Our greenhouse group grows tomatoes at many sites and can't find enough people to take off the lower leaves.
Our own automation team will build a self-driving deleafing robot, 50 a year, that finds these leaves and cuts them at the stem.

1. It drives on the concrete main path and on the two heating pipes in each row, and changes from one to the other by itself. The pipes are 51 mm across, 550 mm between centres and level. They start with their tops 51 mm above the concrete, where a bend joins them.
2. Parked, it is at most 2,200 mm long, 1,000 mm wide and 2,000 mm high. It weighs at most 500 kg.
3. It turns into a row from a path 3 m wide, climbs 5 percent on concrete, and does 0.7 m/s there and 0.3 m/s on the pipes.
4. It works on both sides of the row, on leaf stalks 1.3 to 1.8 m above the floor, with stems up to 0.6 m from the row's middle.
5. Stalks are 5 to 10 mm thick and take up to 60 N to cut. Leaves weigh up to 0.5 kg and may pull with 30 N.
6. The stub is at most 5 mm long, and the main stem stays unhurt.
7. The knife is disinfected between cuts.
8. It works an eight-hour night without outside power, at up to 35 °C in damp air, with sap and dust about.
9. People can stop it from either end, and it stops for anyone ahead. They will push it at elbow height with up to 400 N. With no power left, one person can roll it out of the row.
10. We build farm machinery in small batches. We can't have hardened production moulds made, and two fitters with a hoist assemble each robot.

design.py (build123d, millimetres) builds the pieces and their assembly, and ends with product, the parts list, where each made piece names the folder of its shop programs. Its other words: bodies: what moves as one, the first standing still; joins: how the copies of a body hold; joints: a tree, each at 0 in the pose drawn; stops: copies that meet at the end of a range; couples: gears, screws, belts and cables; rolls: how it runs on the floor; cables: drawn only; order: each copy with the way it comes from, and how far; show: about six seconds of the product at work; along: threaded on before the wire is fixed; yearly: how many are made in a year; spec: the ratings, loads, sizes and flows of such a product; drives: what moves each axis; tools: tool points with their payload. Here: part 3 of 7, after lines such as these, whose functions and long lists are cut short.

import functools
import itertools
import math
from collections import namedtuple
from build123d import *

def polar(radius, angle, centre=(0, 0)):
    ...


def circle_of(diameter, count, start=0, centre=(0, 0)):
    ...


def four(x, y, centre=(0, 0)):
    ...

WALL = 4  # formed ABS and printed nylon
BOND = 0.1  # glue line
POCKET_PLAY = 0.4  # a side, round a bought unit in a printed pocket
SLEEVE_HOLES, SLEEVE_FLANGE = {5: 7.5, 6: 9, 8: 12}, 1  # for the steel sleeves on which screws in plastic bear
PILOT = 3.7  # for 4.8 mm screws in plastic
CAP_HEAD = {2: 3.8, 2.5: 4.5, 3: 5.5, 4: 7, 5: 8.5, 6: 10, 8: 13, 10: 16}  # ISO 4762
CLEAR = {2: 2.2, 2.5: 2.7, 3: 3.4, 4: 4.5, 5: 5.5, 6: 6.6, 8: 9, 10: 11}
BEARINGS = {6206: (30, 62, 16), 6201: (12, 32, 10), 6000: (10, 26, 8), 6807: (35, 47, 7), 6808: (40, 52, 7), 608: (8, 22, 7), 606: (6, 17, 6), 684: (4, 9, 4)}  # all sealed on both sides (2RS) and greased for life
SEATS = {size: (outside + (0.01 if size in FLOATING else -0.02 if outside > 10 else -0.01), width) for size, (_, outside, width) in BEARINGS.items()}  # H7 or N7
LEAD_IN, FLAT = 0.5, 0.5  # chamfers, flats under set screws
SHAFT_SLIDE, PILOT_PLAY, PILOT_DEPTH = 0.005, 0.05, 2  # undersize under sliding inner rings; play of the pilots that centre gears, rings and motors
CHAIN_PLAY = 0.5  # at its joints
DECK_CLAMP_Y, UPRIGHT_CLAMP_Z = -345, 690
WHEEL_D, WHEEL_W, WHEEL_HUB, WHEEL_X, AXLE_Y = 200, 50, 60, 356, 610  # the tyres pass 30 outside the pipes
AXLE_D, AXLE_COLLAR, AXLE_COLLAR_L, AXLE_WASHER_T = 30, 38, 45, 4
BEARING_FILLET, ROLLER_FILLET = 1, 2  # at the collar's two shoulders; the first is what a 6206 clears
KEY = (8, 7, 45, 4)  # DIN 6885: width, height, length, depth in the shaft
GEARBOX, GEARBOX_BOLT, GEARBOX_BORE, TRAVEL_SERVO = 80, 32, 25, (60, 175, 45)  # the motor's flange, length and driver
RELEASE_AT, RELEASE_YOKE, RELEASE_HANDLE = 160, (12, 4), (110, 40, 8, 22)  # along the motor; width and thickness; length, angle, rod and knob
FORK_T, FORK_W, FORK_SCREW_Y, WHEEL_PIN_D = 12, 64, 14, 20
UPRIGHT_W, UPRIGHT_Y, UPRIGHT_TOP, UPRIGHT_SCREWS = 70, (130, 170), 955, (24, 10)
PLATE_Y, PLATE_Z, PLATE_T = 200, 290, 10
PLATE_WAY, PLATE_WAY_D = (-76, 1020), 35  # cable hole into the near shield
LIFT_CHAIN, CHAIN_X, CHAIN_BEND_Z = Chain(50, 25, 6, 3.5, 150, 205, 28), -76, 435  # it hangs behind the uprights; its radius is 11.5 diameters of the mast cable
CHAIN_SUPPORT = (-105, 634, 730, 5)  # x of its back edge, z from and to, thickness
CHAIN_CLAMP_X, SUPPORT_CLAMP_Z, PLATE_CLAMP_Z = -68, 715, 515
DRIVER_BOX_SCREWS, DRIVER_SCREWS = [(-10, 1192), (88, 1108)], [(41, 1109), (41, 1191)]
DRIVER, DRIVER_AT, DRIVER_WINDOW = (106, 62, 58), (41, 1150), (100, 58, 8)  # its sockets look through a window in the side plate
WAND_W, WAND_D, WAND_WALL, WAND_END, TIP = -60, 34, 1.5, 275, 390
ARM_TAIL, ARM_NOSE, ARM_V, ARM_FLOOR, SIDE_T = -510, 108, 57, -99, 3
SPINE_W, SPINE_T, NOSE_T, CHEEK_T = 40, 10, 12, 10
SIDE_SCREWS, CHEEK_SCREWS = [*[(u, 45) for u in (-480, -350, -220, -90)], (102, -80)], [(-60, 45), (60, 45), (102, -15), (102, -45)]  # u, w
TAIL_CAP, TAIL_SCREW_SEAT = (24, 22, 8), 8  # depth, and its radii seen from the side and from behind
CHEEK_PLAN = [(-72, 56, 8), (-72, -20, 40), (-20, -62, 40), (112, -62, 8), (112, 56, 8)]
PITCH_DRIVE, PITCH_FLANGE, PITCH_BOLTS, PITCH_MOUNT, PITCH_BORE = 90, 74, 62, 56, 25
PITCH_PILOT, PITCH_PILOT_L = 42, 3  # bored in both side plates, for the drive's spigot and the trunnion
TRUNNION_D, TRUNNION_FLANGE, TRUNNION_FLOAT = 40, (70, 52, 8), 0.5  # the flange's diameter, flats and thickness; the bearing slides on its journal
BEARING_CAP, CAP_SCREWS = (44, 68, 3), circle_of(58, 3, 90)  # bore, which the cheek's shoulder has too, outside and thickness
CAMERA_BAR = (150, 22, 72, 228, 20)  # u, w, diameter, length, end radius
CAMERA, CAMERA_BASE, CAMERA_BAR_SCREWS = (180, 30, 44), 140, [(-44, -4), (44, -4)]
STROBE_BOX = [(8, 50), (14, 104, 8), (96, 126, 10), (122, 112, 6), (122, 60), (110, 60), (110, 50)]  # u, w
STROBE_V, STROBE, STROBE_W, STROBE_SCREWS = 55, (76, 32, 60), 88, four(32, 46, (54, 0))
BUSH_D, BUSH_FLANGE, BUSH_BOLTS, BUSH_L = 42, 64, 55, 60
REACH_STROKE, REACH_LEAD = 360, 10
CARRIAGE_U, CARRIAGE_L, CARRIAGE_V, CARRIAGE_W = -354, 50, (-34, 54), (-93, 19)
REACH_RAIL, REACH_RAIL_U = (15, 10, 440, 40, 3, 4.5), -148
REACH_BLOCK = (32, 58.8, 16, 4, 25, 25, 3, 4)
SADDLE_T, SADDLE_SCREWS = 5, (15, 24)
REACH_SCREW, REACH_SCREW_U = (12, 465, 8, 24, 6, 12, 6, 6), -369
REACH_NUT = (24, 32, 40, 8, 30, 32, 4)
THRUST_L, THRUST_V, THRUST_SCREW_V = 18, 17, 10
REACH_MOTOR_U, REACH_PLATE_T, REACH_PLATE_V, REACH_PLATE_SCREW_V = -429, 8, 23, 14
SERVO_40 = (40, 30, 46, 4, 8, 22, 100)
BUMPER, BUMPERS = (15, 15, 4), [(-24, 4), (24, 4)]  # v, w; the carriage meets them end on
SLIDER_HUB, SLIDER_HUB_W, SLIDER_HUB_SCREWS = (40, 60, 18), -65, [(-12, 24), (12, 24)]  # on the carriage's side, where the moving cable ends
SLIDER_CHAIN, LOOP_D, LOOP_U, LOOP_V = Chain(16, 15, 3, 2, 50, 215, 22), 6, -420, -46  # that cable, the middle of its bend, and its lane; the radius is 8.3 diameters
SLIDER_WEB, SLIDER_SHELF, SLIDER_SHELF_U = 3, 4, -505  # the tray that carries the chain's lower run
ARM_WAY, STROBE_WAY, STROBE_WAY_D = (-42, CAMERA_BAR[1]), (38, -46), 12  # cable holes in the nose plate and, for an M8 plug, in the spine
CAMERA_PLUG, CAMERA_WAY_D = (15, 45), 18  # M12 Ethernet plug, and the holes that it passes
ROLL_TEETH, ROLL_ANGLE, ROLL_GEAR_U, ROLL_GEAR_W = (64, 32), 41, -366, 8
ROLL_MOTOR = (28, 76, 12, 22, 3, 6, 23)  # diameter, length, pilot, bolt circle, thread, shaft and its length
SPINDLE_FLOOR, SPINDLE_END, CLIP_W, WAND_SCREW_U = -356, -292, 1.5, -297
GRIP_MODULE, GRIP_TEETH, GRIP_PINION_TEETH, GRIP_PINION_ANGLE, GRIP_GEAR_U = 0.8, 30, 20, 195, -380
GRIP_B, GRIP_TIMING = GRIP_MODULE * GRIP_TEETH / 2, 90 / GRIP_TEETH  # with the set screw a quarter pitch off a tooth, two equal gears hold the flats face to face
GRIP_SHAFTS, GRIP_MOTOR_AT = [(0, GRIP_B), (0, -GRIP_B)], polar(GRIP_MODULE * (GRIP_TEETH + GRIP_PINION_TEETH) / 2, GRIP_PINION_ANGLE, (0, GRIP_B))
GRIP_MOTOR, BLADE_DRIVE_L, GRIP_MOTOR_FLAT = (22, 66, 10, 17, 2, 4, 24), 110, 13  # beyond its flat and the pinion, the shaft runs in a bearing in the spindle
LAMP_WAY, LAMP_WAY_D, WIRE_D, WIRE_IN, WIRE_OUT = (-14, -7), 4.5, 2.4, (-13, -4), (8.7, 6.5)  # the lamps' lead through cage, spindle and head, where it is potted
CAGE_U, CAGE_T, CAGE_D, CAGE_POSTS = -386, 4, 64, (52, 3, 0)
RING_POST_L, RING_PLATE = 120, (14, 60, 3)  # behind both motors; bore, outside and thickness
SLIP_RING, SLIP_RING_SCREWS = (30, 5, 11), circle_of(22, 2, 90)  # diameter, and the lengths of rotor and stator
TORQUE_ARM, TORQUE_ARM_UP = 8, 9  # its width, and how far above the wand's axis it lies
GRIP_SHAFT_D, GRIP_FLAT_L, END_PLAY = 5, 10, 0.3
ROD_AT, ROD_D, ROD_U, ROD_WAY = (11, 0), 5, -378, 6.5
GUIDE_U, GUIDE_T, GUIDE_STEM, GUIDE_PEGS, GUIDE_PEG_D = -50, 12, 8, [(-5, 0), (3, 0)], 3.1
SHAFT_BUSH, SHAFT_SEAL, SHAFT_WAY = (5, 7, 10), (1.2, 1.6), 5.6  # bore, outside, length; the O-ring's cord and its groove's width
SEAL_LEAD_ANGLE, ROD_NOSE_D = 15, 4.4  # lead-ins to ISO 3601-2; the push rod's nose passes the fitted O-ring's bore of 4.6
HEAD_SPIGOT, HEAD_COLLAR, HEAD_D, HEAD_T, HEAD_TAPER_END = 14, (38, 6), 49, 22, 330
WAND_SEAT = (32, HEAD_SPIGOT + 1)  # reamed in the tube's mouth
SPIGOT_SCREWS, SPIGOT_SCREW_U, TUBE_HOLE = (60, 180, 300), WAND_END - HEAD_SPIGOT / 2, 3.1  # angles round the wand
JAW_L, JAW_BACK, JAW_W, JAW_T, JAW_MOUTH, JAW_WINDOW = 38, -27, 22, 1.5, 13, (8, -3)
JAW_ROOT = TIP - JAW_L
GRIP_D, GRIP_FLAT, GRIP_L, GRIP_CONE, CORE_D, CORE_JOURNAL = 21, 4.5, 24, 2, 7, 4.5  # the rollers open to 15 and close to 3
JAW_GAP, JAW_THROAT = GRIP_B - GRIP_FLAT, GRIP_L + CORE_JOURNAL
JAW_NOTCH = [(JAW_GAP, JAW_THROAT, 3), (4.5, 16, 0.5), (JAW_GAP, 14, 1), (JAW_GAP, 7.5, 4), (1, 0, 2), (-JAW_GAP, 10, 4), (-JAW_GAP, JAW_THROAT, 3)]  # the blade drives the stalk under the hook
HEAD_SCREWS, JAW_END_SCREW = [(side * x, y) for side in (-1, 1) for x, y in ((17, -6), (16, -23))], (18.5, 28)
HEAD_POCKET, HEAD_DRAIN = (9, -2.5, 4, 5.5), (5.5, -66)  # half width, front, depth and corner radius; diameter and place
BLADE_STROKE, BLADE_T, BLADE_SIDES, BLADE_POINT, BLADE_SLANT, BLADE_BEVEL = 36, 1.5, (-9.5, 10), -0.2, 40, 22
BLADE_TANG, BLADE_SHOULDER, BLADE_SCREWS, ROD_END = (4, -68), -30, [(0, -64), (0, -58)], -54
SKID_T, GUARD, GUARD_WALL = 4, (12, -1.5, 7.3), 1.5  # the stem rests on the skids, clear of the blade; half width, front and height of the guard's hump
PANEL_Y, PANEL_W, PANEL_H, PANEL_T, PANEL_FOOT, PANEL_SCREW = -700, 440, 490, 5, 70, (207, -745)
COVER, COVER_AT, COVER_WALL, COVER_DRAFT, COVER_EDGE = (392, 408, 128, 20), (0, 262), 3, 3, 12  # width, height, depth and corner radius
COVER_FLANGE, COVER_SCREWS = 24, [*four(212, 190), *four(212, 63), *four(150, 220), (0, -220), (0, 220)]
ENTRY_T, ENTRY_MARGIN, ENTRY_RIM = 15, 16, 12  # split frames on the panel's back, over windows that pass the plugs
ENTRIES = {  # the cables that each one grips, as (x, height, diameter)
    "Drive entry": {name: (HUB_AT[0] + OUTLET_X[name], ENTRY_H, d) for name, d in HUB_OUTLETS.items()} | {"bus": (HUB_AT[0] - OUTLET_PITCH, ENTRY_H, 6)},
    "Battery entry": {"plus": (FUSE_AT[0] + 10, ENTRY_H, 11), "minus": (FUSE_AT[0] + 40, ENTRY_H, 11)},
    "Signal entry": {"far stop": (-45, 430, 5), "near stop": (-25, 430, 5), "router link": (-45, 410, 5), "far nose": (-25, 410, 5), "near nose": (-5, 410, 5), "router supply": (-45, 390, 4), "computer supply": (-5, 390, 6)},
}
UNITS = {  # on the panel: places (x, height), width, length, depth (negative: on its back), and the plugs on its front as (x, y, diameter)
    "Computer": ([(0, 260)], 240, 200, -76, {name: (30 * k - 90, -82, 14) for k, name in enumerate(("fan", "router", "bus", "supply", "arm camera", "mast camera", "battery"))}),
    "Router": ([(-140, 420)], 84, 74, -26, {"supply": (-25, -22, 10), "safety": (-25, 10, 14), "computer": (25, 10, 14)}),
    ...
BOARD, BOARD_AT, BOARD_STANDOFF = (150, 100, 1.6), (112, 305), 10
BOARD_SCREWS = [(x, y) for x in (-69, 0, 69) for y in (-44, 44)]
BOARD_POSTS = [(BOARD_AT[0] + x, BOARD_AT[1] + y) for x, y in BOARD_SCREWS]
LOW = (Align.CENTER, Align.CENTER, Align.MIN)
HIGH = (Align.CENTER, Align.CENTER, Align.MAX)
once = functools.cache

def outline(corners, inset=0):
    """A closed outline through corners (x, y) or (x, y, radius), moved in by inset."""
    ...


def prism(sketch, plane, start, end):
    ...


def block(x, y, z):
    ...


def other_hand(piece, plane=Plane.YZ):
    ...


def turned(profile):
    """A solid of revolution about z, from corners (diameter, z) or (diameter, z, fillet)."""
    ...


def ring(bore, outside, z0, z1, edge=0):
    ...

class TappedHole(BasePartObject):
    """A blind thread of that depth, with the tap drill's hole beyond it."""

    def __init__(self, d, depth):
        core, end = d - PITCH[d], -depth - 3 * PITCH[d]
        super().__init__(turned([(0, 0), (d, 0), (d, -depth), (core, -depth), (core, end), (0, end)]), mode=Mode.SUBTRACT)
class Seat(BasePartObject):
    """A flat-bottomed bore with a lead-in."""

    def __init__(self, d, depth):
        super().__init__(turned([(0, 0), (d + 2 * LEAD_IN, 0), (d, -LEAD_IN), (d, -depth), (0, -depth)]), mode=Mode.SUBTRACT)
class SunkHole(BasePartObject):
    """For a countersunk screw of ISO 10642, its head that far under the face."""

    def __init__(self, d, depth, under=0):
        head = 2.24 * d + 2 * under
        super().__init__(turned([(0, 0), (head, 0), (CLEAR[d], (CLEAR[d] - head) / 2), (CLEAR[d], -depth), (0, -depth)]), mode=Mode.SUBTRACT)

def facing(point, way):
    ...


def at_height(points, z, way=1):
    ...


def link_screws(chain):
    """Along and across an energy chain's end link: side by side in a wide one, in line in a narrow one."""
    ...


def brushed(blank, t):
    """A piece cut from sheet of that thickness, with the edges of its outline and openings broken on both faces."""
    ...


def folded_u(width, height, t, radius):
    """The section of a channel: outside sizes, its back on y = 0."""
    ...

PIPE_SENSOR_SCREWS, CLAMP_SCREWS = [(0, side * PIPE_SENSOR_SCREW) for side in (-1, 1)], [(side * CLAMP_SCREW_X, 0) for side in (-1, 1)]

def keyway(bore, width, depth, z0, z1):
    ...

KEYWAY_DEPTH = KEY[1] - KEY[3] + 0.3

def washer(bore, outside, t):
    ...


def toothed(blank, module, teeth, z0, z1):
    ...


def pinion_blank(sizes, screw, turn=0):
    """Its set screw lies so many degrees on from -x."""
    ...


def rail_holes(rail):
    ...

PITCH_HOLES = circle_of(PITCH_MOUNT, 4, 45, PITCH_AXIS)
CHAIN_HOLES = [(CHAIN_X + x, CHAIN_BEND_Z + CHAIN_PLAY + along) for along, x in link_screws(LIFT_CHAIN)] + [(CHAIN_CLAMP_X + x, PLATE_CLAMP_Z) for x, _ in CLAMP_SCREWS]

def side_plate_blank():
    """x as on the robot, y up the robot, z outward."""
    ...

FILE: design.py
@once
def cut_drive_side_plate():
    with BuildPart() as plate:
        add(side_plate_blank())
        for d, points in ((CLEAR[5], DRIVER_BOX_SCREWS), (CLEAR[6], PITCH_HOLES), (4, DRIVER_SCREWS + CHAIN_HOLES), (PLATE_WAY_D, [PLATE_WAY])):
            with Locations(*points):
                Hole(d / 2)
        with BuildSketch():
            with Locations(DRIVER_AT):
                RectangleRounded(*DRIVER_WINDOW)
        extrude(amount=PLATE_T, mode=Mode.SUBTRACT)
    return plate.part


@once
def make_drive_side_plate():
    return brushed(cut_drive_side_plate(), PLATE_T)


@once
def cut_side_plate():
    with BuildPart() as plate:
        add(other_hand(side_plate_blank(), Plane.XY))
        with Locations(*PITCH_HOLES):
            Hole(3)
    return plate.part


@once
def make_side_plate():
    return brushed(cut_side_plate(), PLATE_T)


@once
def make_chain_support():
    """Lies on the far upright: x as on the robot, y up the robot."""
    back, low, high, t = CHAIN_SUPPORT
    half, z = UPRIGHT_W / 2, UPRIGHT_CLAMP_Z
    with BuildPart() as support:
        add(prism(outline([(back, low, 5), (-half, low, 5), (half, z - 12, 5), (half, z + 12, 5), (-half, high, 5), (back, high, 5)]), Plane.XY, 0, t))
        with Locations(*[(x, z) for x, _ in CLAMP_SCREWS]):
            Hole(CLEAR[4] / 2)
        with Locations(*[(CHAIN_X + x, CHAIN_BEND_Z + LIFT_CHAIN.leg + along) for along, x in link_screws(LIFT_CHAIN)], *[(CHAIN_CLAMP_X + x, SUPPORT_CLAMP_Z) for x, _ in CLAMP_SCREWS]):
            Hole(2)
    return support.part


# ======== Arm. Plates along the arm are drawn in u, v, w; plates across it in v, w, u

SPINE_TOP = SPINE_W + SPINE_T
CARRIAGE_MID = CARRIAGE_U + CARRIAGE_L / 2
THRUST_SCREWS = [(REACH_SCREW_U - THRUST_L / 2, side * THRUST_SCREW_V) for side in (-1, 1)]
REACH_PLATE_SCREWS = [(REACH_MOTOR_U + REACH_PLATE_T / 2, side * REACH_PLATE_SCREW_V) for side in (-1, 1)]
NOSE_SCREWS = [(ARM_NOSE - NOSE_T / 2, side * 18) for side in (-1, 1)]
TAIL_SCREWS = [(side * 40, SPINE_W + SPINE_T / 2) for side in (-1, 1)]
ROLL_MOTOR_AT = polar(sum(ROLL_TEETH) / 2, ROLL_ANGLE, (0, WAND_W))
BUMPER_POST = ARM_NOSE - NOSE_T - BUMPER[1] - (CARRIAGE_U + CARRIAGE_L + REACH_STROKE)
RING_PLATE_U = CAGE_U - RING_POST_L - RING_PLATE[2]
STATOR_U = RING_PLATE_U - SLIP_RING[1] - SLIP_RING[2] / 2  # the middle of the slip ring's stator
TRAY_V, SHELF_W = CARRIAGE_V[0] - SLIDER_WEB, SPINE_W - SLIDER_CHAIN.height - 2 * SLIDER_CHAIN.radius


@once
def make_spine():
    with BuildPart() as spine:
        add(block((ARM_TAIL, ARM_NOSE), (-ARM_V, ARM_V), (0, SPINE_T)))
        rail = [(REACH_RAIL_U + s, 0) for s in rail_holes(REACH_RAIL)]
        chain = [(LOOP_U + SLIDER_CHAIN.leg + along, LOOP_V) for along, _ in link_screws(SLIDER_CHAIN)]
        for d, points in ((3, rail), (3, chain), (CLEAR[5], THRUST_SCREWS + NOSE_SCREWS), (CLEAR[4], REACH_PLATE_SCREWS), (CLEAR[3], STROBE_SCREWS), (STROBE_WAY_D, [STROBE_WAY])):
            with Locations(*points):
                Hole(d / 2)
        with Locations(*[facing((u, side * ARM_V, SPINE_T / 2), (0, side, 0)) for side in (-1, 1) for u, _ in SIDE_SCREWS[:-1] + CHEEK_SCREWS[:2]]):
            TappedHole(5, 14)
        with Locations(*[facing((ARM_TAIL, v, SPINE_T / 2), (-1, 0, 0)) for v, _ in TAIL_SCREWS]):
            TappedHole(4, 10)
    return spine.part


@once
def cut_near_arm_side():
    with BuildPart() as side:
        with BuildSketch(Plane.YZ.offset(ARM_TAIL)):
            with Locations((0, ARM_FLOOR - SIDE_T)):
                add(folded_u(2 * (ARM_V + SIDE_T), SPINE_TOP + 3 - ARM_FLOOR + SIDE_T, SIDE_T, SIDE_T))
        extrude(amount=ARM_NOSE - ARM_TAIL)
        add(prism(outline(CHEEK_PLAN, -1), Plane.XZ, -100, 100), mode=Mode.SUBTRACT)  # it comes off with the arm in place
        with Locations(Plane.XZ):
            with Locations(*SIDE_SCREWS):
                Hole(CLEAR[5] / 2)
        split(bisect_by=Plane.XZ.offset(0.5))
    return side.part


@once
def make_near_arm_side():
    return brushed(cut_near_arm_side(), SIDE_T)


@once
def cut_far_arm_side():
    return other_hand(cut_near_arm_side(), Plane.XZ)


@once
def make_far_arm_side():
    return brushed(cut_far_arm_side(), SIDE_T)


@once
def make_nose_plate():
    with BuildPart() as plate:
        add(prism(outline([(-ARM_V, SPINE_W), (-ARM_V, ARM_FLOOR, 5), (ARM_V, ARM_FLOOR, 5), (ARM_V, SPINE_W)]), Plane.XY, 0, NOSE_T))
        with Locations((0, WAND_W, NOSE_T)):
            Seat(BUSH_D, NOSE_T)
            with PolarLocations(BUSH_BOLTS / 2, 3, 30):
                Hole(1.5)
        with Locations(*at_height([(0, 0)], 0, -1)):
            Hole(7)
            Seat(SEATS[606][0], SEATS[606][1] + 1)
        with Locations(*CAMERA_BAR_SCREWS):
            Hole(CLEAR[5] / 2)
        with Locations(ARM_WAY):
            Hole(CAMERA_WAY_D / 2)
        with Locations(*at_height(BUMPERS, 0, -1)):
            Hole(BUMPER[2] / 2)
        with Locations(*[facing((v, SPINE_W, NOSE_T / 2), (0, 1, 0)) for _, v in NOSE_SCREWS]):
            TappedHole(5, 12)
        with Locations(*[facing((side * ARM_V, w, NOSE_T / 2), (side, 0, 0)) for side in (-1, 1) for _, w in CHEEK_SCREWS[2:] + SIDE_SCREWS[-1:]]):
            TappedHole(5, 13)
    return plate.part


def nose_bush_profile():
    bore = WAND_D + 0.3
    return [(bore + 2, -NOSE_T), (BUSH_D - 1.1, -NOSE_T), (BUSH_D - 0.1, LEAD_IN - NOSE_T), (BUSH_D - 0.1, 0), (BUSH_FLANGE, 0), (BUSH_FLANGE, 5), (48, 5), (bore + 4, BUSH_L), (bore, BUSH_L), (bore, 1 - NOSE_T)]


@once
def make_nose_bush():
    with BuildPart() as bush:  # its sharp front edge scrapes sap off the wand
        add(turned(nose_bush_profile()))
        with PolarLocations(BUSH_BOLTS / 2, 3, 30):
            Hole(CLEAR[3] / 2)
    return bush.part


def tail_body(high, inset=0):
    (depth, side, back), half, low = TAIL_CAP, ARM_V + SIDE_T - inset, ARM_FLOOR - SIDE_T + inset
    with BuildPart() as body:
        add(prism(outline([(low, 0), (low, inset - depth, side - inset), (high, inset - depth, back if inset else side), (high, 0)]), Plane.YZ, -half, half))
        fillet(body.edges().filter_by(lambda e: abs((e @ 0.5).X) > half - 0.1 and (e @ 0.5).Z < -0.1), back - inset)
    return body.part


@once
def make_tail_cap():
    with BuildPart() as cap:
        add(tail_body(SPINE_TOP + 3))
        add(tail_body(SPINE_W - 8, 3), mode=Mode.SUBTRACT)
        with Locations(*at_height(TAIL_SCREWS, -TAIL_CAP[0], -1)):
            CounterBoreHole(CLEAR[4] / 2, 4, TAIL_CAP[0] - TAIL_SCREW_SEAT)
    return cap.part


@once
def make_pitch_cheek():
    with BuildPart() as cheek:
        add(prism(outline(CHEEK_PLAN), Plane.XY, 0, CHEEK_T))
        with Locations(*at_height([(0, 0)], CHEEK_T), *at_height([(0, 0)], 0, -1)):
            Seat(SEATS[6807][0], CHEEK_T / 2)
        with Locations(*circle_of(PITCH_BOLTS, 6), *CHEEK_SCREWS):
            Hole(CLEAR[5] / 2)
    return cheek.part


@once
def make_bearing_cheek():
    """The bearing's seat lies in its outer face, z = 0."""
    with BuildPart() as cheek:
        add(prism(outline(CHEEK_PLAN), Plane.XY, 0, CHEEK_T))
        with Locations(*at_height([(0, 0)], 0, -1)):
            Seat(*SEATS[6807])
        for d, points in ((BEARING_CAP[0], [(0, 0)]), (4, CAP_SCREWS), (CLEAR[5], CHEEK_SCREWS)):
            with Locations(*points):
                Hole(d / 2)
    return cheek.part


@once
def make_bearing_cap():
    with BuildPart() as cap:
        add(washer(*BEARING_CAP))
        with Locations(*CAP_SCREWS):
            Hole(CLEAR[4] / 2)
    return cap.part


CHEEK_V = ARM_V + CHEEK_T
PITCH_SPAN = PLATE_Y - CHEEK_V


def trunnion_profile():
    """It comes through the side plate from outside; the plate's inner face is z = 0."""
    (bore, _, wide), (flange, _, t), pilot = BEARINGS[6807], TRUNNION_FLANGE, PITCH_PILOT - PILOT_PLAY
    back, shoulder, end = -PLATE_T - t, PITCH_SPAN - TRUNNION_FLOAT, PITCH_SPAN + wide + 1
    return [(PITCH_BORE + 2, back), (flange, back), (flange, -PLATE_T), (pilot, -PLATE_T), (pilot, 0), (TRUNNION_D, 2), (TRUNNION_D, shoulder - 1), (TRUNNION_D - 2, shoulder),
            (bore - SHAFT_SLIDE, shoulder), (bore - SHAFT_SLIDE, end - LEAD_IN), (bore - 1, end), (PITCH_BORE + 2, end), (PITCH_BORE, end - 1), (PITCH_BORE, back + 1)]


@once
def make_trunnion():
    flange, flats, _ = TRUNNION_FLANGE
    with BuildPart() as trunnion:
        add(turned(trunnion_profile()))
        Box(flats, 2 * flange, 3 * PITCH_SPAN, mode=Mode.INTERSECT)  # the flats clear the shield
        with PolarLocations(PITCH_MOUNT / 2, 4, 45):
            Hole(CLEAR[6] / 2)
    return trunnion.part


@once
def make_camera_bar():
    """In v, w, u."""
    u, w, d, length, edge = CAMERA_BAR
    with BuildPart() as bar:
        with Locations((0, w, u)):
            Cylinder(d / 2, length, rotation=(0, 90, 0))
        fillet(bar.edges().filter_by(GeomType.CIRCLE), edge)
        neck = [(ARM_NOSE, ARM_V - 4, -26, SPINE_TOP - 1), (u, length / 2 - 30, w - d / 2 + 4, w + d / 2 - 4)]
        loft([Pos(0, 0, z) * outline([(-v, low, 14), (v, low, 14), (v, high, 14), (-v, high, 14)]) for z, v, low, high in neck])
        with BuildPart(mode=Mode.SUBTRACT):  # hollow above and under the camera
            with Locations((0, w, u)):
                Cylinder(d / 2 - WALL, length - 2 * edge, rotation=(0, 90, 0))
            loft([Pos(0, 0, z) * outline([(-v, low, 14), (v, low, 14), (v, high, 14), (-v, high, 14)], WALL + 1) for z, v, low, high in neck])
            add(block((-length / 2, length / 2), (w - CAMERA[1] / 2 - 2, w + CAMERA[1] / 2 + 2), (ARM_NOSE, u + d)), mode=Mode.SUBTRACT)
            with Locations(*at_height(CAMERA_BAR_SCREWS, ARM_NOSE)):
                Box(20, 20, 20, align=LOW, mode=Mode.SUBTRACT)
        across, up = (size / 2 + POCKET_PLAY for size in CAMERA[:2])
        add(block((-across, across), (w - up, w + up), (ARM_NOSE, u + 22)), mode=Mode.SUBTRACT)  # the camera is bonded on this pocket's floor
        with Locations(*[(side * CAMERA_BASE / 2, w, u + d / 2) for side in (-1, 1)]):
            Hole(9, 20)
        with Locations(*at_height(CAMERA_BAR_SCREWS, ARM_NOSE)):
            Hole(PILOT / 2, 16)
    return bar.part


@once
def make_strobe_box():
    (w, h, depth), front = STROBE, STROBE_BOX[3][0]
    with BuildPart() as box:
        add(prism(outline(STROBE_BOX), Plane.XZ, -STROBE_V, STROBE_V))
        chamfer(box.edges().filter_by(lambda e: abs(abs((e @ 0.5).Y) - STROBE_V) < 0.1 and (e @ 0.5).Z > STROBE_BOX[4][1] + 1), 3)
        with BuildPart(mode=Mode.SUBTRACT):  # hollow round the lamp's seat
            add(prism(outline(STROBE_BOX, WALL), Plane.XZ, WALL - STROBE_V, STROBE_V - WALL))
            add(block((front - depth + 6, front), (-w / 2 - 2, w / 2 + 2), (STROBE_W - h / 2 - 2, STROBE_W + h / 2 + 2)), mode=Mode.SUBTRACT)
            with Locations(*at_height(STROBE_SCREWS + NOSE_SCREWS, SPINE_TOP)):
                Box(14, 14, 14, align=LOW, mode=Mode.SUBTRACT)
        add(block((front - depth - 6, front), (-w / 2 - POCKET_PLAY, w / 2 + POCKET_PLAY), (STROBE_W - h / 2 - BOND, STROBE_W + h / 2 + BOND)), mode=Mode.SUBTRACT)
        add(block((18, front - depth + 6), (-w / 2, w / 2), (SPINE_TOP, STROBE_W + 10)), mode=Mode.SUBTRACT)
        with Locations(*at_height(STROBE_SCREWS, SPINE_TOP)):
            Hole(1.1, 12)
        with Locations(*at_height(NOSE_SCREWS, SPINE_TOP)):
            Hole(5.5, 6)
        with Locations((*STROBE_WAY, SPINE_TOP)):
            Hole(STROBE_WAY_D / 2, WALL + 1)
    return box.part


def hanging_plate(half, t, screw_v, screw):
    """A plate across the arm that is screwed to the spine from above; half is its right side, from the top down."""
    with BuildPart() as plate:
        add(prism(outline(half + [(-v, *rest) for v, *rest in half[::-1]]), Plane.XY, 0, t))
        with Locations(*[facing((side * screw_v, SPINE_W, t / 2), (0, 1, 0)) for side in (-1, 1)]):
            TappedHole(screw, 12)
    return plate.part


@once
def make_thrust_block():
    seat, wide = SEATS[608]
    with BuildPart() as plate:
        add(hanging_plate([(THRUST_V, SPINE_W), (2 * THRUST_V, 10, 6), (2 * THRUST_V, -3, 6), (12, -THRUST_V, 6)], THRUST_L, THRUST_SCREW_V, 5))
        with Locations(*at_height(BUMPERS, THRUST_L)):
            TappedHole(BUMPER[2], 8)
        Hole(round(seat) / 2 - 2)
        with Locations(*at_height([(0, 0)], THRUST_L), *at_height([(0, 0)], 0, -1)):
            Seat(seat, wide)
    return plate.part


@once
def make_reach_motor_plate():
    with BuildPart() as plate:
        add(hanging_plate([(REACH_PLATE_V, SPINE_W), (REACH_PLATE_V, 1 - REACH_PLATE_V, 4)], REACH_PLATE_T, REACH_PLATE_SCREW_V, 4))
        Hole(SERVO_40[1] / 2 + 0.1)
        with PolarLocations(SERVO_40[2] / 2, 4, 45):
            Hole(SERVO_40[3] / 2)
    return plate.part


@once
def make_carriage():
    (low, high), (near, far), (seat, wide) = CARRIAGE_W, CARRIAGE_V, SEATS[6808]
    half = [(far - 20, high), (far, high - 24, 6), (far, -50, 10), (24, low, 12)]
    with BuildPart() as carriage:
        add(prism(outline(half + [(-24, low, 12), (near, WAND_W - 4, 20), (near, high)]), Plane.XY, 0, CARRIAGE_L))
        with Locations((0, WAND_W)):
            Hole(round(seat) / 2 - 2)
        with Locations(*at_height([(0, WAND_W)], CARRIAGE_L), *at_height([(0, WAND_W)], 0, -1)):
            Seat(seat, wide)
        with Locations((0, 0, CARRIAGE_L)):
            Seat(REACH_NUT[0] + 0.1, CARRIAGE_L)
            with PolarLocations(REACH_NUT[5] / 2, 4, 45):
                TappedHole(4, 10)
        with Locations((*ROLL_MOTOR_AT, CARRIAGE_L)):
            Hole(ROLL_MOTOR[0] / 2 + 0.5, CARRIAGE_L - 5)
            Hole(ROLL_MOTOR[2] / 2 + 0.05)
            with PolarLocations(ROLL_MOTOR[3] / 2, 2, ROLL_ANGLE + 90):
                Hole(CLEAR[3] / 2)
        with Locations(*[facing((v, high, z), (0, 1, 0)) for z, v in four(*SADDLE_SCREWS, (CARRIAGE_L / 2, 0))]):
            TappedHole(4, 9)
        with Locations(*[facing((near, SLIDER_HUB_W + y, CARRIAGE_L / 2 + x), (-1, 0, 0)) for x, y in SLIDER_HUB_SCREWS]):
            TappedHole(3, 9)
    return carriage.part


@once
def make_saddle():
    with BuildPart() as saddle:
        with BuildSketch():
            RectangleRounded(CARRIAGE_L, 2 * SADDLE_SCREWS[1] + 14, 4)
        extrude(amount=SADDLE_T)
        with Locations(*four(*SADDLE_SCREWS)):
            Hole(CLEAR[4] / 2)
        with Locations(*at_height(four(REACH_BLOCK[4] / 2, REACH_BLOCK[5] / 2), 0, -1)):
            SunkHole(3, SADDLE_T, 0.2)
    return saddle.part


@once
def make_slider_tray():
    """Its web lies between the carriage and the hub, and ends in a stay for the slip ring; its shelf carries the chain."""
    end, link = STATOR_U - SLIP_RING[2] / 2, LOOP_U + CHAIN_PLAY + SLIDER_CHAIN.end
    top, bottom, edge = SLIDER_HUB_W + SLIDER_HUB[1] / 2, SHELF_W - SLIDER_SHELF, LOOP_V - SLIDER_CHAIN.width / 2
    web = [(end, bottom, 3), (CARRIAGE_U + CARRIAGE_L, bottom, 3), (CARRIAGE_U + CARRIAGE_L, top, 3), (CARRIAGE_U - 30, top, 20), (end, WAND_W + TORQUE_ARM_UP + 8, 3)]
    with BuildPart() as tray:
        add(prism(outline(web), Plane.XZ, -CARRIAGE_V[0], -TRAY_V))
        add(block((SLIDER_SHELF_U, link), (edge, CARRIAGE_V[0]), (bottom, SHELF_W)))
        with Locations(*[(LOOP_U + CHAIN_PLAY + along, LOOP_V, SHELF_W) for along, _ in link_screws(SLIDER_CHAIN)]):
            Hole(CLEAR[3] / 2)
        with Locations(Plane.XZ):
            with Locations(*[(CARRIAGE_MID + x, SLIDER_HUB_W + y) for x, y in SLIDER_HUB_SCREWS]):
                Hole(CLEAR[3] / 2)
            with Locations((STATOR_U, WAND_W + TORQUE_ARM_UP, -TRAY_V)):
                SunkHole(3, SLIDER_WEB)  # the chain passes over it
    return tray.part


# ======== Cutter. z is u, x points to the blade's side, y from roller to roller

WAND_BORE = WAND_D - 2 * WAND_WALL
HEAD_SPIGOT_D = WAND_SEAT[0] - 0.1
HEAD_START, HEAD_AT, HEAD_END = WAND_END - HEAD_SPIGOT, WAND_END + HEAD_COLLAR[1], JAW_ROOT - END_PLAY
GRIP_SHAFT_U, BUSH_SEAT_L = CAGE_U + CAGE_T + END_PLAY, SHAFT_BUSH[2] + SHAFT_SEAL[1]
JAW_OUT = HEAD_T / 2 + JAW_T
BLADE_X = JAW_OUT + 0.05
BLADE_HEEL = BLADE_POINT - (BLADE_SIDES[1] - BLADE_SIDES[0]) / math.tan(math.radians(BLADE_SLANT))
SPINDLE_D = BEARINGS[6808][0] - SHAFT_SLIDE

def spindle_profile():
    d, tip, face = SPINDLE_D, ROLL_TEETH[0] + 2, ROLL_GEAR_U + ROLL_GEAR_W
    clip, bore = CARRIAGE_U + CARRIAGE_L, WAND_D + 0.1
    return [(0, ROLL_GEAR_U), (tip, ROLL_GEAR_U), (tip, face), (d + 3.5, face), (d + 3.5, CARRIAGE_U), (d, CARRIAGE_U), (d, clip), (d - 2, clip), (d - 2, clip + CLIP_W), (d, clip + CLIP_W), (d, SPINDLE_END - LEAD_IN), (d - 1, SPINDLE_END), (bore + 1, SPINDLE_END), (bore, SPINDLE_END - LEAD_IN), (bore, SPINDLE_FLOOR), (0, SPINDLE_FLOOR)]


def round_wand(d, u, angles):
    return [facing((*polar(d / 2, angle), u), (*polar(1, angle), 0)) for angle in angles]


@once
def spindle_blank():
    floor = SPINDLE_FLOOR - ROLL_GEAR_U
    with BuildPart() as spindle:
        add(turned(spindle_profile()))
        with Locations(*at_height(GRIP_SHAFTS, ROLL_GEAR_U, -1)):
            Seat(SHAFT_BUSH[1], floor)
        with Locations(*at_height([GRIP_MOTOR_AT], ROLL_GEAR_U, -1)):
            Seat(*SEATS[684])
            Hole(BEARINGS[684][1] / 2 - 1, BEARINGS[684][2] + 1)  # clears the inner ring
        for d, points in ((ROD_WAY, [ROD_AT]), (WIRE_D, [WIRE_IN]), (GUIDE_PEG_D + 0.1, GUIDE_PEGS), (3, circle_of(*CAGE_POSTS))):
            with Locations(*at_height(points, ROLL_GEAR_U)):
                Hole(d / 2, floor)
        with Locations(*round_wand(SPINDLE_D, WAND_SCREW_U, [180])):
            Hole(1.5, 4)
    return spindle.part


@once
def make_spindle():
    return toothed(spindle_blank(), 1, ROLL_TEETH[0], ROLL_GEAR_U, ROLL_GEAR_U + ROLL_GEAR_W)


ROLL_PINION = (1, ROLL_TEETH[1], ROLL_MOTOR[5], ROLL_GEAR_W, 16, 15)
GRIP_GEAR, GRIP_PINION = (GRIP_MODULE, GRIP_TEETH, GRIP_SHAFT_D, 6.7, 13, 13.7), (GRIP_MODULE, GRIP_PINION_TEETH, GRIP_MOTOR[5], 6.7, 12, 13.7)


@once
def make_roll_pinion():
    return toothed(pinion_blank(ROLL_PINION, 3), 1, ROLL_TEETH[1], 0, ROLL_GEAR_W)


@once
def make_grip_gear():
    return toothed(pinion_blank(GRIP_GEAR, 3, GRIP_TIMING), GRIP_MODULE, GRIP_TEETH, 0, GRIP_GEAR[3])


@once
def make_grip_pinion():
    return toothed(pinion_blank(GRIP_PINION, 3), GRIP_MODULE, GRIP_PINION_TEETH, 0, GRIP_PINION[3])


@once
def make_cage_plate():
    with BuildPart() as plate:
        Cylinder(CAGE_D / 2, CAGE_T, align=LOW)
        with Locations(GRIP_MOTOR_AT, ROD_AT):
            Hole(GRIP_MOTOR[2] / 2 + 0.1)
            with PolarLocations(GRIP_MOTOR[3] / 2, 2, 90):
                Hole(CLEAR[2] / 2)
        with Locations(*circle_of(*CAGE_POSTS)):
            Hole(CLEAR[3] / 2)
        with Locations(LAMP_WAY):
            Hole(LAMP_WAY_D / 2)
    return plate.part


@once
def make_ring_plate():
    with BuildPart() as plate:
        add(washer(*RING_PLATE))
        with Locations(*circle_of(*CAGE_POSTS), *SLIP_RING_SCREWS):
            Hole(CLEAR[3] / 2)
    return plate.part


def tube_holes():
    """For the screws that clock the tube in the spindle and the head in the tube."""
    return round_wand(WAND_D, SPIGOT_SCREW_U - SPINDLE_FLOOR, SPIGOT_SCREWS) + round_wand(WAND_D, WAND_SCREW_U - SPINDLE_FLOOR, [180])


@once
def make_wand_tube():
    with BuildPart() as tube:
        add(turned(ring(WAND_BORE, WAND_D, 0, WAND_END - SPINDLE_FLOOR)))
        with Locations((0, 0, WAND_END - SPINDLE_FLOOR)):
            Hole(WAND_SEAT[0] / 2, WAND_SEAT[1])
        with Locations(*tube_holes()):
            Hole(TUBE_HOLE / 2, 4)
    return tube.part


@once
def make_shaft_guide():
    """Stands on two pegs in the spindle's floor, which set its place and angle; the shafts and the rod enter its funnels from behind."""
    way, funnel = GRIP_SHAFT_D + 0.6, GUIDE_T / 2
    with BuildPart() as guide:
        add(turned([(0, SPINDLE_FLOOR), (GUIDE_STEM, SPINDLE_FLOOR), (GUIDE_STEM, GUIDE_U), (WAND_BORE - 0.4, GUIDE_U), (WAND_BORE - 0.4, GUIDE_U + GUIDE_T - 1), (WAND_BORE - 2.4, GUIDE_U + GUIDE_T), (0, GUIDE_U + GUIDE_T)]))
        add(block((GUIDE_PEGS[0][0] - 2, GUIDE_PEGS[1][0] + 2), (-2.5, 2.5), (SPINDLE_FLOOR, SPINDLE_FLOOR + 8)))
        with Locations(*at_height(GUIDE_PEGS, SPINDLE_FLOOR)):
            Cylinder(GUIDE_PEG_D / 2, 7, align=HIGH)
        with Locations(*at_height([*GRIP_SHAFTS, ROD_AT], GUIDE_U)):
            Cone(way / 2 + 3, way / 2, funnel, align=LOW, mode=Mode.SUBTRACT)
            Cylinder(way / 2, GUIDE_T, align=LOW, mode=Mode.SUBTRACT)
        for low, high in ((GRIP_B, WAND_D), (-WAND_D, -GRIP_B)):
            add(block((-2, 2), (low, high), (GUIDE_U, GUIDE_U + GUIDE_T)), mode=Mode.SUBTRACT)
        with Locations((WIRE_IN[0] + 3, WIRE_IN[1], GUIDE_U)):
            Hole(WIRE_D, GUIDE_T)
    return guide.part


def seal_ramp(rise):
    """The length of a lead-in that spreads an O-ring by so much a side."""
    return rise / math.tan(math.radians(SEAL_LEAD_ANGLE))


GRIP_SHAFT_L = JAW_ROOT + GRIP_L - GRIP_SHAFT_U
GRIP_FLATS = [(0, GRIP_FLAT_L), (HEAD_END - GRIP_SHAFT_U, GRIP_SHAFT_L)]
GRIP_SHAFT_NOSE = [(GRIP_SHAFT_D - 2 * LEAD_IN, GRIP_SHAFT_L), (GRIP_SHAFT_D, GRIP_SHAFT_L - seal_ramp(LEAD_IN))]


@once
def make_grip_shaft():
    """The O-ring is led on by the tip's cone, and off the roller's flat by a slope."""
    radius, root = GRIP_SHAFT_D / 2, GRIP_FLATS[1][0]
    with BuildPart() as shaft:
        add(turned([(0, GRIP_SHAFT_L), *GRIP_SHAFT_NOSE, (GRIP_SHAFT_D, LEAD_IN), (GRIP_SHAFT_D - 2 * LEAD_IN, 0), (0, 0)]))
        add(prism(outline([(radius - FLAT, root), (radius + FLAT, root - seal_ramp(2 * FLAT)), (radius + FLAT, root)]), Plane.XZ, -5, 5), mode=Mode.SUBTRACT)
        for ends in GRIP_FLATS:  # for the gear's set screw and the roller's core: they keep the rollers in time
            add(block((GRIP_SHAFT_D / 2 - FLAT, GRIP_SHAFT_D), (-5, 5), ends), mode=Mode.SUBTRACT)
    return shaft.part


ROD_SHOULDER, ROD_TIP = JAW_ROOT + BLADE_TANG[1], JAW_ROOT + ROD_END
ROD_NOSE = [(ROD_NOSE_D - 2 * LEAD_IN, ROD_TIP), (ROD_NOSE_D, ROD_TIP - LEAD_IN), (ROD_NOSE_D, ROD_SHOULDER), (ROD_D, ROD_SHOULDER - seal_ramp((ROD_D - ROD_NOSE_D) / 2))]


@once
def make_push_rod():
    """Its nose, with the flat's shoulder and both threads, passes clear under the O-ring; a cone then spreads the ring."""
    with BuildPart() as rod:
        add(turned([(0, ROD_TIP), *ROD_NOSE, (ROD_D, ROD_U + LEAD_IN), (ROD_D - 2 * LEAD_IN, ROD_U), (0, ROD_U)]))
        with Locations(*at_height([(0, 0)], ROD_U, -1)):
            TappedHole(3, 9)
        add(block((BLADE_X - ROD_AT[0], 5), (-5, 5), (ROD_SHOULDER, JAW_ROOT)), mode=Mode.SUBTRACT)  # its shoulder pushes the blade
        with Locations(*[facing((0, 0, JAW_ROOT + ahead), (1, 0, 0)) for _, ahead in BLADE_SCREWS]):
            Hole(1.25)
    return rod.part


HEAD_PROFILE = [(0, HEAD_START), (HEAD_SPIGOT_D - 1, HEAD_START), (HEAD_SPIGOT_D, HEAD_START + LEAD_IN), (HEAD_SPIGOT_D, WAND_END), (HEAD_COLLAR[0], WAND_END), (HEAD_COLLAR[0], HEAD_AT), (HEAD_D, HEAD_TAPER_END), (HEAD_D, HEAD_END), (0, HEAD_END)]


def head_pocket():
    """Room for the rod and the lower lamp, seen along x."""
    half, front, _, radius = HEAD_POCKET
    return outline([(-half, HEAD_AT, radius), (half, HEAD_AT, radius), (half, JAW_ROOT + front, radius), (-half, JAW_ROOT + front, radius)])


@once
def make_cutter_head():
    with BuildPart() as head:
        add(turned(HEAD_PROFILE))
        for x in ((HEAD_T / 2, HEAD_D), (-HEAD_D, -HEAD_T / 2)):
            add(block(x, (-HEAD_D, HEAD_D), (HEAD_AT, HEAD_END)), mode=Mode.SUBTRACT)
        add(prism(head_pocket(), Plane.YZ, HEAD_T / 2 - HEAD_POCKET[2], HEAD_T), mode=Mode.SUBTRACT)
        with Locations(facing((0, 0, JAW_ROOT + HEAD_DRAIN[1]), (1, 0, 0))):
            Hole(HEAD_DRAIN[0] / 2)
        with Locations(*at_height(GRIP_SHAFTS, HEAD_END), *at_height([ROD_AT], HEAD_START, -1)):
            Seat(SHAFT_BUSH[1], BUSH_SEAT_L)
        with Locations(*at_height(GRIP_SHAFTS, HEAD_START)):
            Hole(SHAFT_WAY / 2)
        for d, point in ((SHAFT_WAY, ROD_AT), (WIRE_D, WIRE_OUT)):
            with Locations((*point, HEAD_START)):
                Hole(d / 2, HEAD_AT + 4 - HEAD_START)
        with Locations(*round_wand(HEAD_SPIGOT_D, SPIGOT_SCREW_U, SPIGOT_SCREWS)):
            TappedHole(3, 6)
        with Locations(*[facing((side * HEAD_T / 2, y, JAW_ROOT + ahead), (side, 0, 0)) for side in (-1, 1) for y, ahead in HEAD_SCREWS]):
            TappedHole(3, 7.5)
    return head.part


@once
def make_roller_core():
    with BuildPart() as core:
        with BuildSketch():
            Circle(CORE_D / 2)
            add(core_bore(), mode=Mode.SUBTRACT)
        extrude(amount=JAW_THROAT)
    return core.part


def core_bore():
    with BuildSketch() as bore:
        Circle(GRIP_SHAFT_D / 2 + 0.02)
        split(bisect_by=Plane.YZ.offset(GRIP_SHAFT_D / 2 - FLAT + 0.02), keep=Keep.BOTTOM)
    return bore.sketch


@once
def make_grip_roller():
    """Rubber of 40 Shore A, soft enough to close round any stalk; its cone leads the stalk in."""
    with BuildPart() as roller:
        add(turned([(CORE_D, 0), (GRIP_D, 0), (GRIP_D, GRIP_L - GRIP_CONE), (GRIP_D - 2 * GRIP_CONE, GRIP_L), (CORE_D, GRIP_L)]))
        split(bisect_by=Plane.YZ.offset(-GRIP_FLAT))
    return roller.part


# The jaw's pieces lie flat: x is the cutter's y, y runs ahead from the notch's root, z is the cutter's x

JAW_PRONG = [(JAW_W, JAW_L - 5, 3), (JAW_W - 5, JAW_L, 2), (JAW_MOUTH, JAW_L, 1)]
JAW_PLAN = [(JAW_W, JAW_BACK, 2), *JAW_PRONG, *JAW_NOTCH, *[(-x, y, r) for x, y, r in JAW_PRONG[::-1]], (-JAW_W, JAW_BACK, 2)]
JAW_SCREWS = HEAD_SCREWS + [(side * JAW_END_SCREW[0], JAW_END_SCREW[1]) for side in (-1, 1)]


@once
def make_cutter_cheek():
    half, front = JAW_WINDOW
    with BuildPart() as cheek:
        add(prism(outline(JAW_PLAN + [(-half, JAW_BACK, 1), (-half, front, 2), (half, front, 2), (half, JAW_BACK, 1)]), Plane.XY, 0, JAW_T))
        with Locations(*JAW_SCREWS):
            Hole(1.6)
    return cheek.part


@once
def make_jaw_end():
    """Carries a roller's free end between the cheeks, and leads the stalk past it."""
    back = GRIP_L + END_PLAY
    with BuildPart() as end:
        add(prism(outline([(JAW_GAP, back), (JAW_W, back), *JAW_PRONG, JAW_NOTCH[0]]), Plane.XY, -HEAD_T / 2, HEAD_T / 2))
        with Locations(facing((GRIP_B, back, 0), (0, -1, 0))):
            Hole(CORE_D / 2 + 0.05, CORE_JOURNAL)
        with Locations(*at_height([JAW_END_SCREW], HEAD_T / 2), *at_height([JAW_END_SCREW], -HEAD_T / 2, -1)):
            TappedHole(3, 7.5)
    return end.part


@once
def blade_blank():
    (left, right), (tang, end), neck = BLADE_SIDES, BLADE_TANG, BLADE_SHOULDER - 4
    with BuildPart() as blade:
        add(prism(outline([(-tang, end), (tang, end), (tang, neck, 2), (right, BLADE_SHOULDER, 1), (right, BLADE_HEEL), (left, BLADE_POINT), (left, BLADE_SHOULDER, 1), (-tang, neck, 2)]), Plane.XY, 0, BLADE_T))
        with Locations(*BLADE_SCREWS):
            Hole(CLEAR[2.5] / 2)
    return blade.part


@once
def make_blade():
    across, up = polar(1, 90 - BLADE_BEVEL)
    with BuildPart() as blade:
        add(blade_blank())
        split(bisect_by=Plane((BLADE_SIDES[0], BLADE_POINT, 0), z_dir=(*polar(across, BLADE_SLANT), up)), keep=Keep.BOTTOM)
    return blade.part


@once
def make_blade_guard():
    """Lies on the cheek: it guides the blade, keeps the stem off it and the UV-C light on it."""
    (half, front, height), back, channel = GUARD, HEAD_AT - JAW_ROOT + 0.2, (BLADE_SIDES[0] - 0.2, BLADE_SIDES[1] + 0.2)
    with BuildPart() as guard:
        add(prism(outline(JAW_PLAN), Plane.XY, 0, SKID_T))
        add(block((-half, half), (back, front), (0, height)))
        chamfer(guard.edges().group_by(Axis.Z)[-1], 1)
        add(block((-half, half), (back, JAW_BACK - 0.3), (-JAW_T, 0)))
        add(block(channel, (back, JAW_L), (-JAW_T, BLADE_T + 0.25)), mode=Mode.SUBTRACT)
        add(block(channel, (back + GUARD_WALL, front - GUARD_WALL), (0, height - GUARD_WALL)), mode=Mode.SUBTRACT)
        with Locations(*JAW_SCREWS):
            Hole(CLEAR[3] / 2)
    return guard.part


# ======== Control panel and power board

def unit_screws(name):
    _, w, h, _, _ = UNITS[name]
    return four(w / 2 + 6, h / 2 - 10) if h > 90 else [(-w / 2 - 6, 0), (w / 2 + 6, 0)]


def entry_window(name):
    """Its middle, width and height."""
    xs, hs, _ = zip(*ENTRIES[name].values())
    return ((min(xs) + max(xs)) / 2, (min(hs) + max(hs)) / 2), max(xs) - min(xs) + 2 * ENTRY_MARGIN, max(hs) - min(hs) + 2 * ENTRY_MARGIN


def entry_screws(name):
    middle, w, h = entry_window(name)
    return four((w + ENTRY_RIM) / 2, (h + ENTRY_RIM) / 2, middle)


@once
def make_control_panel():
    """Its back lies on z = 0, y is up, the foot is folded toward +z."""
    t = PANEL_T
    with BuildPart() as panel:
        with BuildSketch(Plane.YZ.offset(-PANEL_W / 2)):
            add(outline([(0, 0, 2 * t + 1), (PANEL_H, 0), (PANEL_H, t), (t, t, t + 1), (t, PANEL_FOOT), (0, PANEL_FOOT)]))
        extrude(amount=PANEL_W)
        fillet(panel.edges().filter_by(Axis.Z).group_by(Axis.Y)[-1], 4)
        with Locations(*[(x + a, y + b) for name, unit in UNITS.items() for x, y in unit[0] for a, b in unit_screws(name)], *[p for name in ENTRIES for p in entry_screws(name)]):
            Hole(2)
        with Locations(*BOARD_POSTS):
            Hole(1.5)
        with Locations(*[(COVER_AT[0] + x, COVER_AT[1] + y) for x, y in COVER_SCREWS]):
            Hole(2.5)
        with BuildSketch():
            for middle, w, h in map(entry_window, ENTRIES):
                with Locations(middle):
                    RectangleRounded(w, h, 6)
        extrude(amount=t, mode=Mode.SUBTRACT)
        with Locations(*[facing((side * PANEL_SCREW[0], 0, PANEL_Y - PANEL_SCREW[1]), (0, 1, 0)) for side in (-1, 1)]):
            Hole(CLEAR[8] / 2, 10)
    return panel.part


@once
def cover_body(inset=0):
    """The flange's underside is z = 0."""
    (w, h, depth, corner), root = COVER, COVER_WALL - inset
    with BuildPart() as body:
        with BuildSketch():
            RectangleRounded(w - 2 * inset, h - 2 * inset, corner - inset)
        extrude(amount=depth - inset)
        draft(body.faces().filter_by(lambda f: abs(f.normal_at().Z) < 0.5), Plane.XY, COVER_DRAFT)
        fillet(body.edges().group_by(Axis.Z)[-1], COVER_EDGE - inset)
        with Locations((0, 0, root)):
            Box(w + 2 * COVER_FLANGE, h + 2 * COVER_FLANGE, root + 10, align=HIGH)
        fillet(body.edges().filter_by(lambda e: abs((e @ 0.5).Z - root) < 0.01 and abs((e @ 0.5).X) < w / 2 + 1 and abs((e @ 0.5).Y) < h / 2 + 1), COVER_WALL + inset)
    return body.part


@once
def make_panel_cover():
    with BuildPart() as cover:
        add(cover_body())
        add(cover_body(COVER_WALL), mode=Mode.SUBTRACT)
        with Locations(*COVER_SCREWS):
            Hole(SLEEVE_HOLES[5] / 2)
    return cover.part


@once
def make_power_board():
    with BuildPart() as board:
        Box(*BOARD, align=LOW)
        with Locations(*BOARD_SCREWS):
            Hole(1.6)
    return board.part


# ======== Bought parts, simply drawn to their catalogue sizes

def with_socket(profile, across, top, depth):
    with BuildPart() as screw:
        add(turned(profile))
        with BuildSketch(Plane.XY.offset(top)):
            RegularPolygon(across / 2, 6, major_radius=False)
        extrude(amount=-depth, mode=Mode.SUBTRACT)
    return screw.part


def shank(d, length):
    return [(0, -length), (0.85 * d, -length), (d, 0.075 * d - length)]


@once
def cap_screw(d, length):
    head = CAP_HEAD[d]
    return with_socket([*shank(d, length), (d, 0), (head, 0), (head, 0.9 * d), (head - 0.2 * d, d), (0, d)], 0.78 * d, d, 0.55 * d)


@once
def button_screw(d, length):
    head = 1.9 * d if d < 6 else 1.75 * d
    return with_socket([*shank(d, length), (d, 0), (head, 0), (head, 0.08 * d), (0.9 * head, 0.22 * d), (0.5 * head, 0.55 * d), (0, 0.55 * d)], 0.6 * d, 0.55 * d, 0.35 * d)


@once
def sunk_screw(d, length):
    return with_socket([*shank(d, length), (d, -0.62 * d), (2.24 * d, 0), (0, 0)], 0.62 * d, 0, 0.4 * d)


@once
def set_screw(d, length):
    return with_socket([*shank(d, length), (d, 0), (0, 0)], d / 2, 0, 0.55 * d)


@once
def tapping_screw(d, length):
    return with_socket([(0, -length), (0.2 * d, -length), (d, 0.8 * d - length), (d, 0), (1.9 * d, 0), (1.9 * d, 0.48 * d), (1.27 * d, 0.83 * d), (0, 0.83 * d)], d / 2, 0.83 * d, 0.45 * d)


@once
def standoff(length, stud, d=3):
    with BuildPart() as post:
        with BuildSketch():
            RegularPolygon(CAP_HEAD[d] / 2, 6, major_radius=False)
        extrude(amount=length)
        Cylinder(d / 2, stud, align=HIGH)
        with Locations((0, 0, length)):
            Hole(d / 2, 7)
    return post.part


def raceway(size, gap):
    bore, outside, width = BEARINGS[size]
    d, deep = bore + 0.32 * (outside - bore) + gap, 0.1 * (outside - bore) + 0.6
    return [(d, 0.25 * width), (d - deep, width / 2), (d, 0.75 * width)]


@once
def inner_ring(size):
    bore, _, width = BEARINGS[size]
    race = raceway(size, 0)
    corners = ring(bore, race[0][0], 0, width, BEARING_FILLET if size == 6206 else min(0.3, bore / 25))
    return turned(corners[:2] + race + corners[2:])


@once
def outer_ring(size):
    """Drawn with its balls and seals."""
    _, outside, width = BEARINGS[size]
    race = raceway(size, 0.6)
    corners = ring(race[0][0], outside, 0, width, 0.3)
    return turned(corners[:6] + race[::-1] + corners[6:])


@once
def slewing_inner(sizes):
    bore, _, width, inner, outer, count, thread = sizes
    with BuildPart() as race:
        add(turned(ring(bore, (inner + outer) / 2 - 0.1, 0, width, LEAD_IN)))
        with PolarLocations(inner / 2, count):
            Hole(thread / 2)
    return race.part


@once
def slewing_outer(sizes):
    _, outside, width, inner, outer, count, thread = sizes
    with BuildPart() as race:
        add(turned(ring((inner + outer) / 2 + 0.1, outside, 0, width, LEAD_IN)))
        with Locations(*at_height(circle_of(outer, count), width)):
            CounterBoreHole(CLEAR[thread] / 2, CAP_HEAD[thread] / 2 + 0.5, thread + 0.5)
    return race.part


@once
def parallel_key(sizes=KEY, shaft=AXLE_D):
    width, height, length, sunk = sizes
    with BuildPart() as key:
        with BuildSketch(Plane.YZ.offset(shaft / 2 - sunk)):
            SlotOverall(length, width, rotation=90)
        extrude(amount=height)
    return key.part


def hub_keyway(sizes, shaft, z0, z1):
    """On the -x side, opposite the set screw."""
    return Rot(0, 0, 180) * keyway(shaft, sizes[0], sizes[1] - sizes[3] + 0.2, z0, z1)


@once
def floor_wheel(driven):
    """A polyurethane tread on a ribbed iron centre: keyed if driven, else on two ball bearings."""
    half, hub = WHEEL_W / 2, WHEEL_HUB / 2
    side = [(AXLE_D, hub), (57, hub), (57, 4), (164, 4), (168, half), (WHEEL_D - 14, half), (WHEEL_D - 4, half - 3), (WHEEL_D, half - 10)]
    if not driven:
        side[:2] = [(47.2, hub - 1), (57, hub - 1)]
    with BuildPart() as wheel:
        add(turned(side + [(d, -z) for d, z in side[::-1]]))
        with PolarLocations(56, 6):
            Box(58, 7, WHEEL_W - 14)
        if driven:
            add(keyway(AXLE_D, KEY[0], KEYWAY_DEPTH, -hub, hub), mode=Mode.SUBTRACT)
    return wheel.part


@once
def wheel_bearings():
    side = [(WHEEL_PIN_D, WHEEL_HUB / 2), (29, WHEEL_HUB / 2), (29, WHEEL_HUB / 2 - 1), (47, WHEEL_HUB / 2 - 1)]
    return turned(side + [(d, -z) for d, z in side[::-1]])


def motor_body(plane, flange, length, driver):
    """A square servo motor along z of the plane: windings, brake and encoder cap, and its driver with two plugs."""
    with BuildPart() as motor:
        with BuildSketch(plane) as section:
            Rectangle(flange, flange)
            chamfer(section.vertices(), 0.22 * flange)
        extrude(amount=length)
        with Locations(plane.offset(length - driver)):
            Box(flange, flange, driver, align=LOW)
            with Locations(*[(side * flange / 4, 0, driver) for side in (-1, 1)]):
                Cylinder(0.13 * flange, 10, align=LOW)
    return motor.part


@once
def travel_drive_case():
    with BuildPart() as case:
        Box(GEARBOX, GEARBOX, GEARBOX, align=HIGH)
        chamfer(case.edges().filter_by(Axis.Z), 3)
        add(motor_body(Plane((GEARBOX / 2, 0, -GEARBOX / 2), x_dir=(0, 0, 1), z_dir=(1, 0, 0)), *TRAVEL_SERVO))
        Hole(20.1)
        with Locations(*four(GEARBOX_BOLT, GEARBOX_BOLT)):
            Hole(CLEAR[6] / 2)
    return case.part


@once
def travel_drive_output():
    with BuildPart() as sleeve:
        add(turned([(GEARBOX_BORE, -GEARBOX), (40, -GEARBOX), (40, -2), (AXLE_COLLAR, -2), (AXLE_COLLAR, 0), (GEARBOX_BORE, 0)]))
        add(keyway(GEARBOX_BORE, KEY[0], KEYWAY_DEPTH, -GEARBOX, 0), mode=Mode.SUBTRACT)
    return sleeve.part


@once
def brake_release():
    """The yoke on the travel brake. Its knob is pulled from under the nose, and latches with the brake open; its swing is left out."""
    (width, t), (length, angle, rod, knob), half = RELEASE_YOKE, RELEASE_HANDLE, TRAVEL_SERVO[0] / 2
    with BuildPart() as lever:
        add(block((-width / 2, width / 2), (-half - t, half + t), (-width / 2, half + 3 * t)))
        add(block((-width, width), (-half, half), (-width, half + t)), mode=Mode.SUBTRACT)
        with Locations(Pos(0, 0, half + 2 * t) * Rot(0, 90 - angle, 0)):
            Cylinder(rod / 2, length, align=LOW)
            with Locations((0, 0, length)):
                Cylinder(knob / 2, knob)
    return lever.part
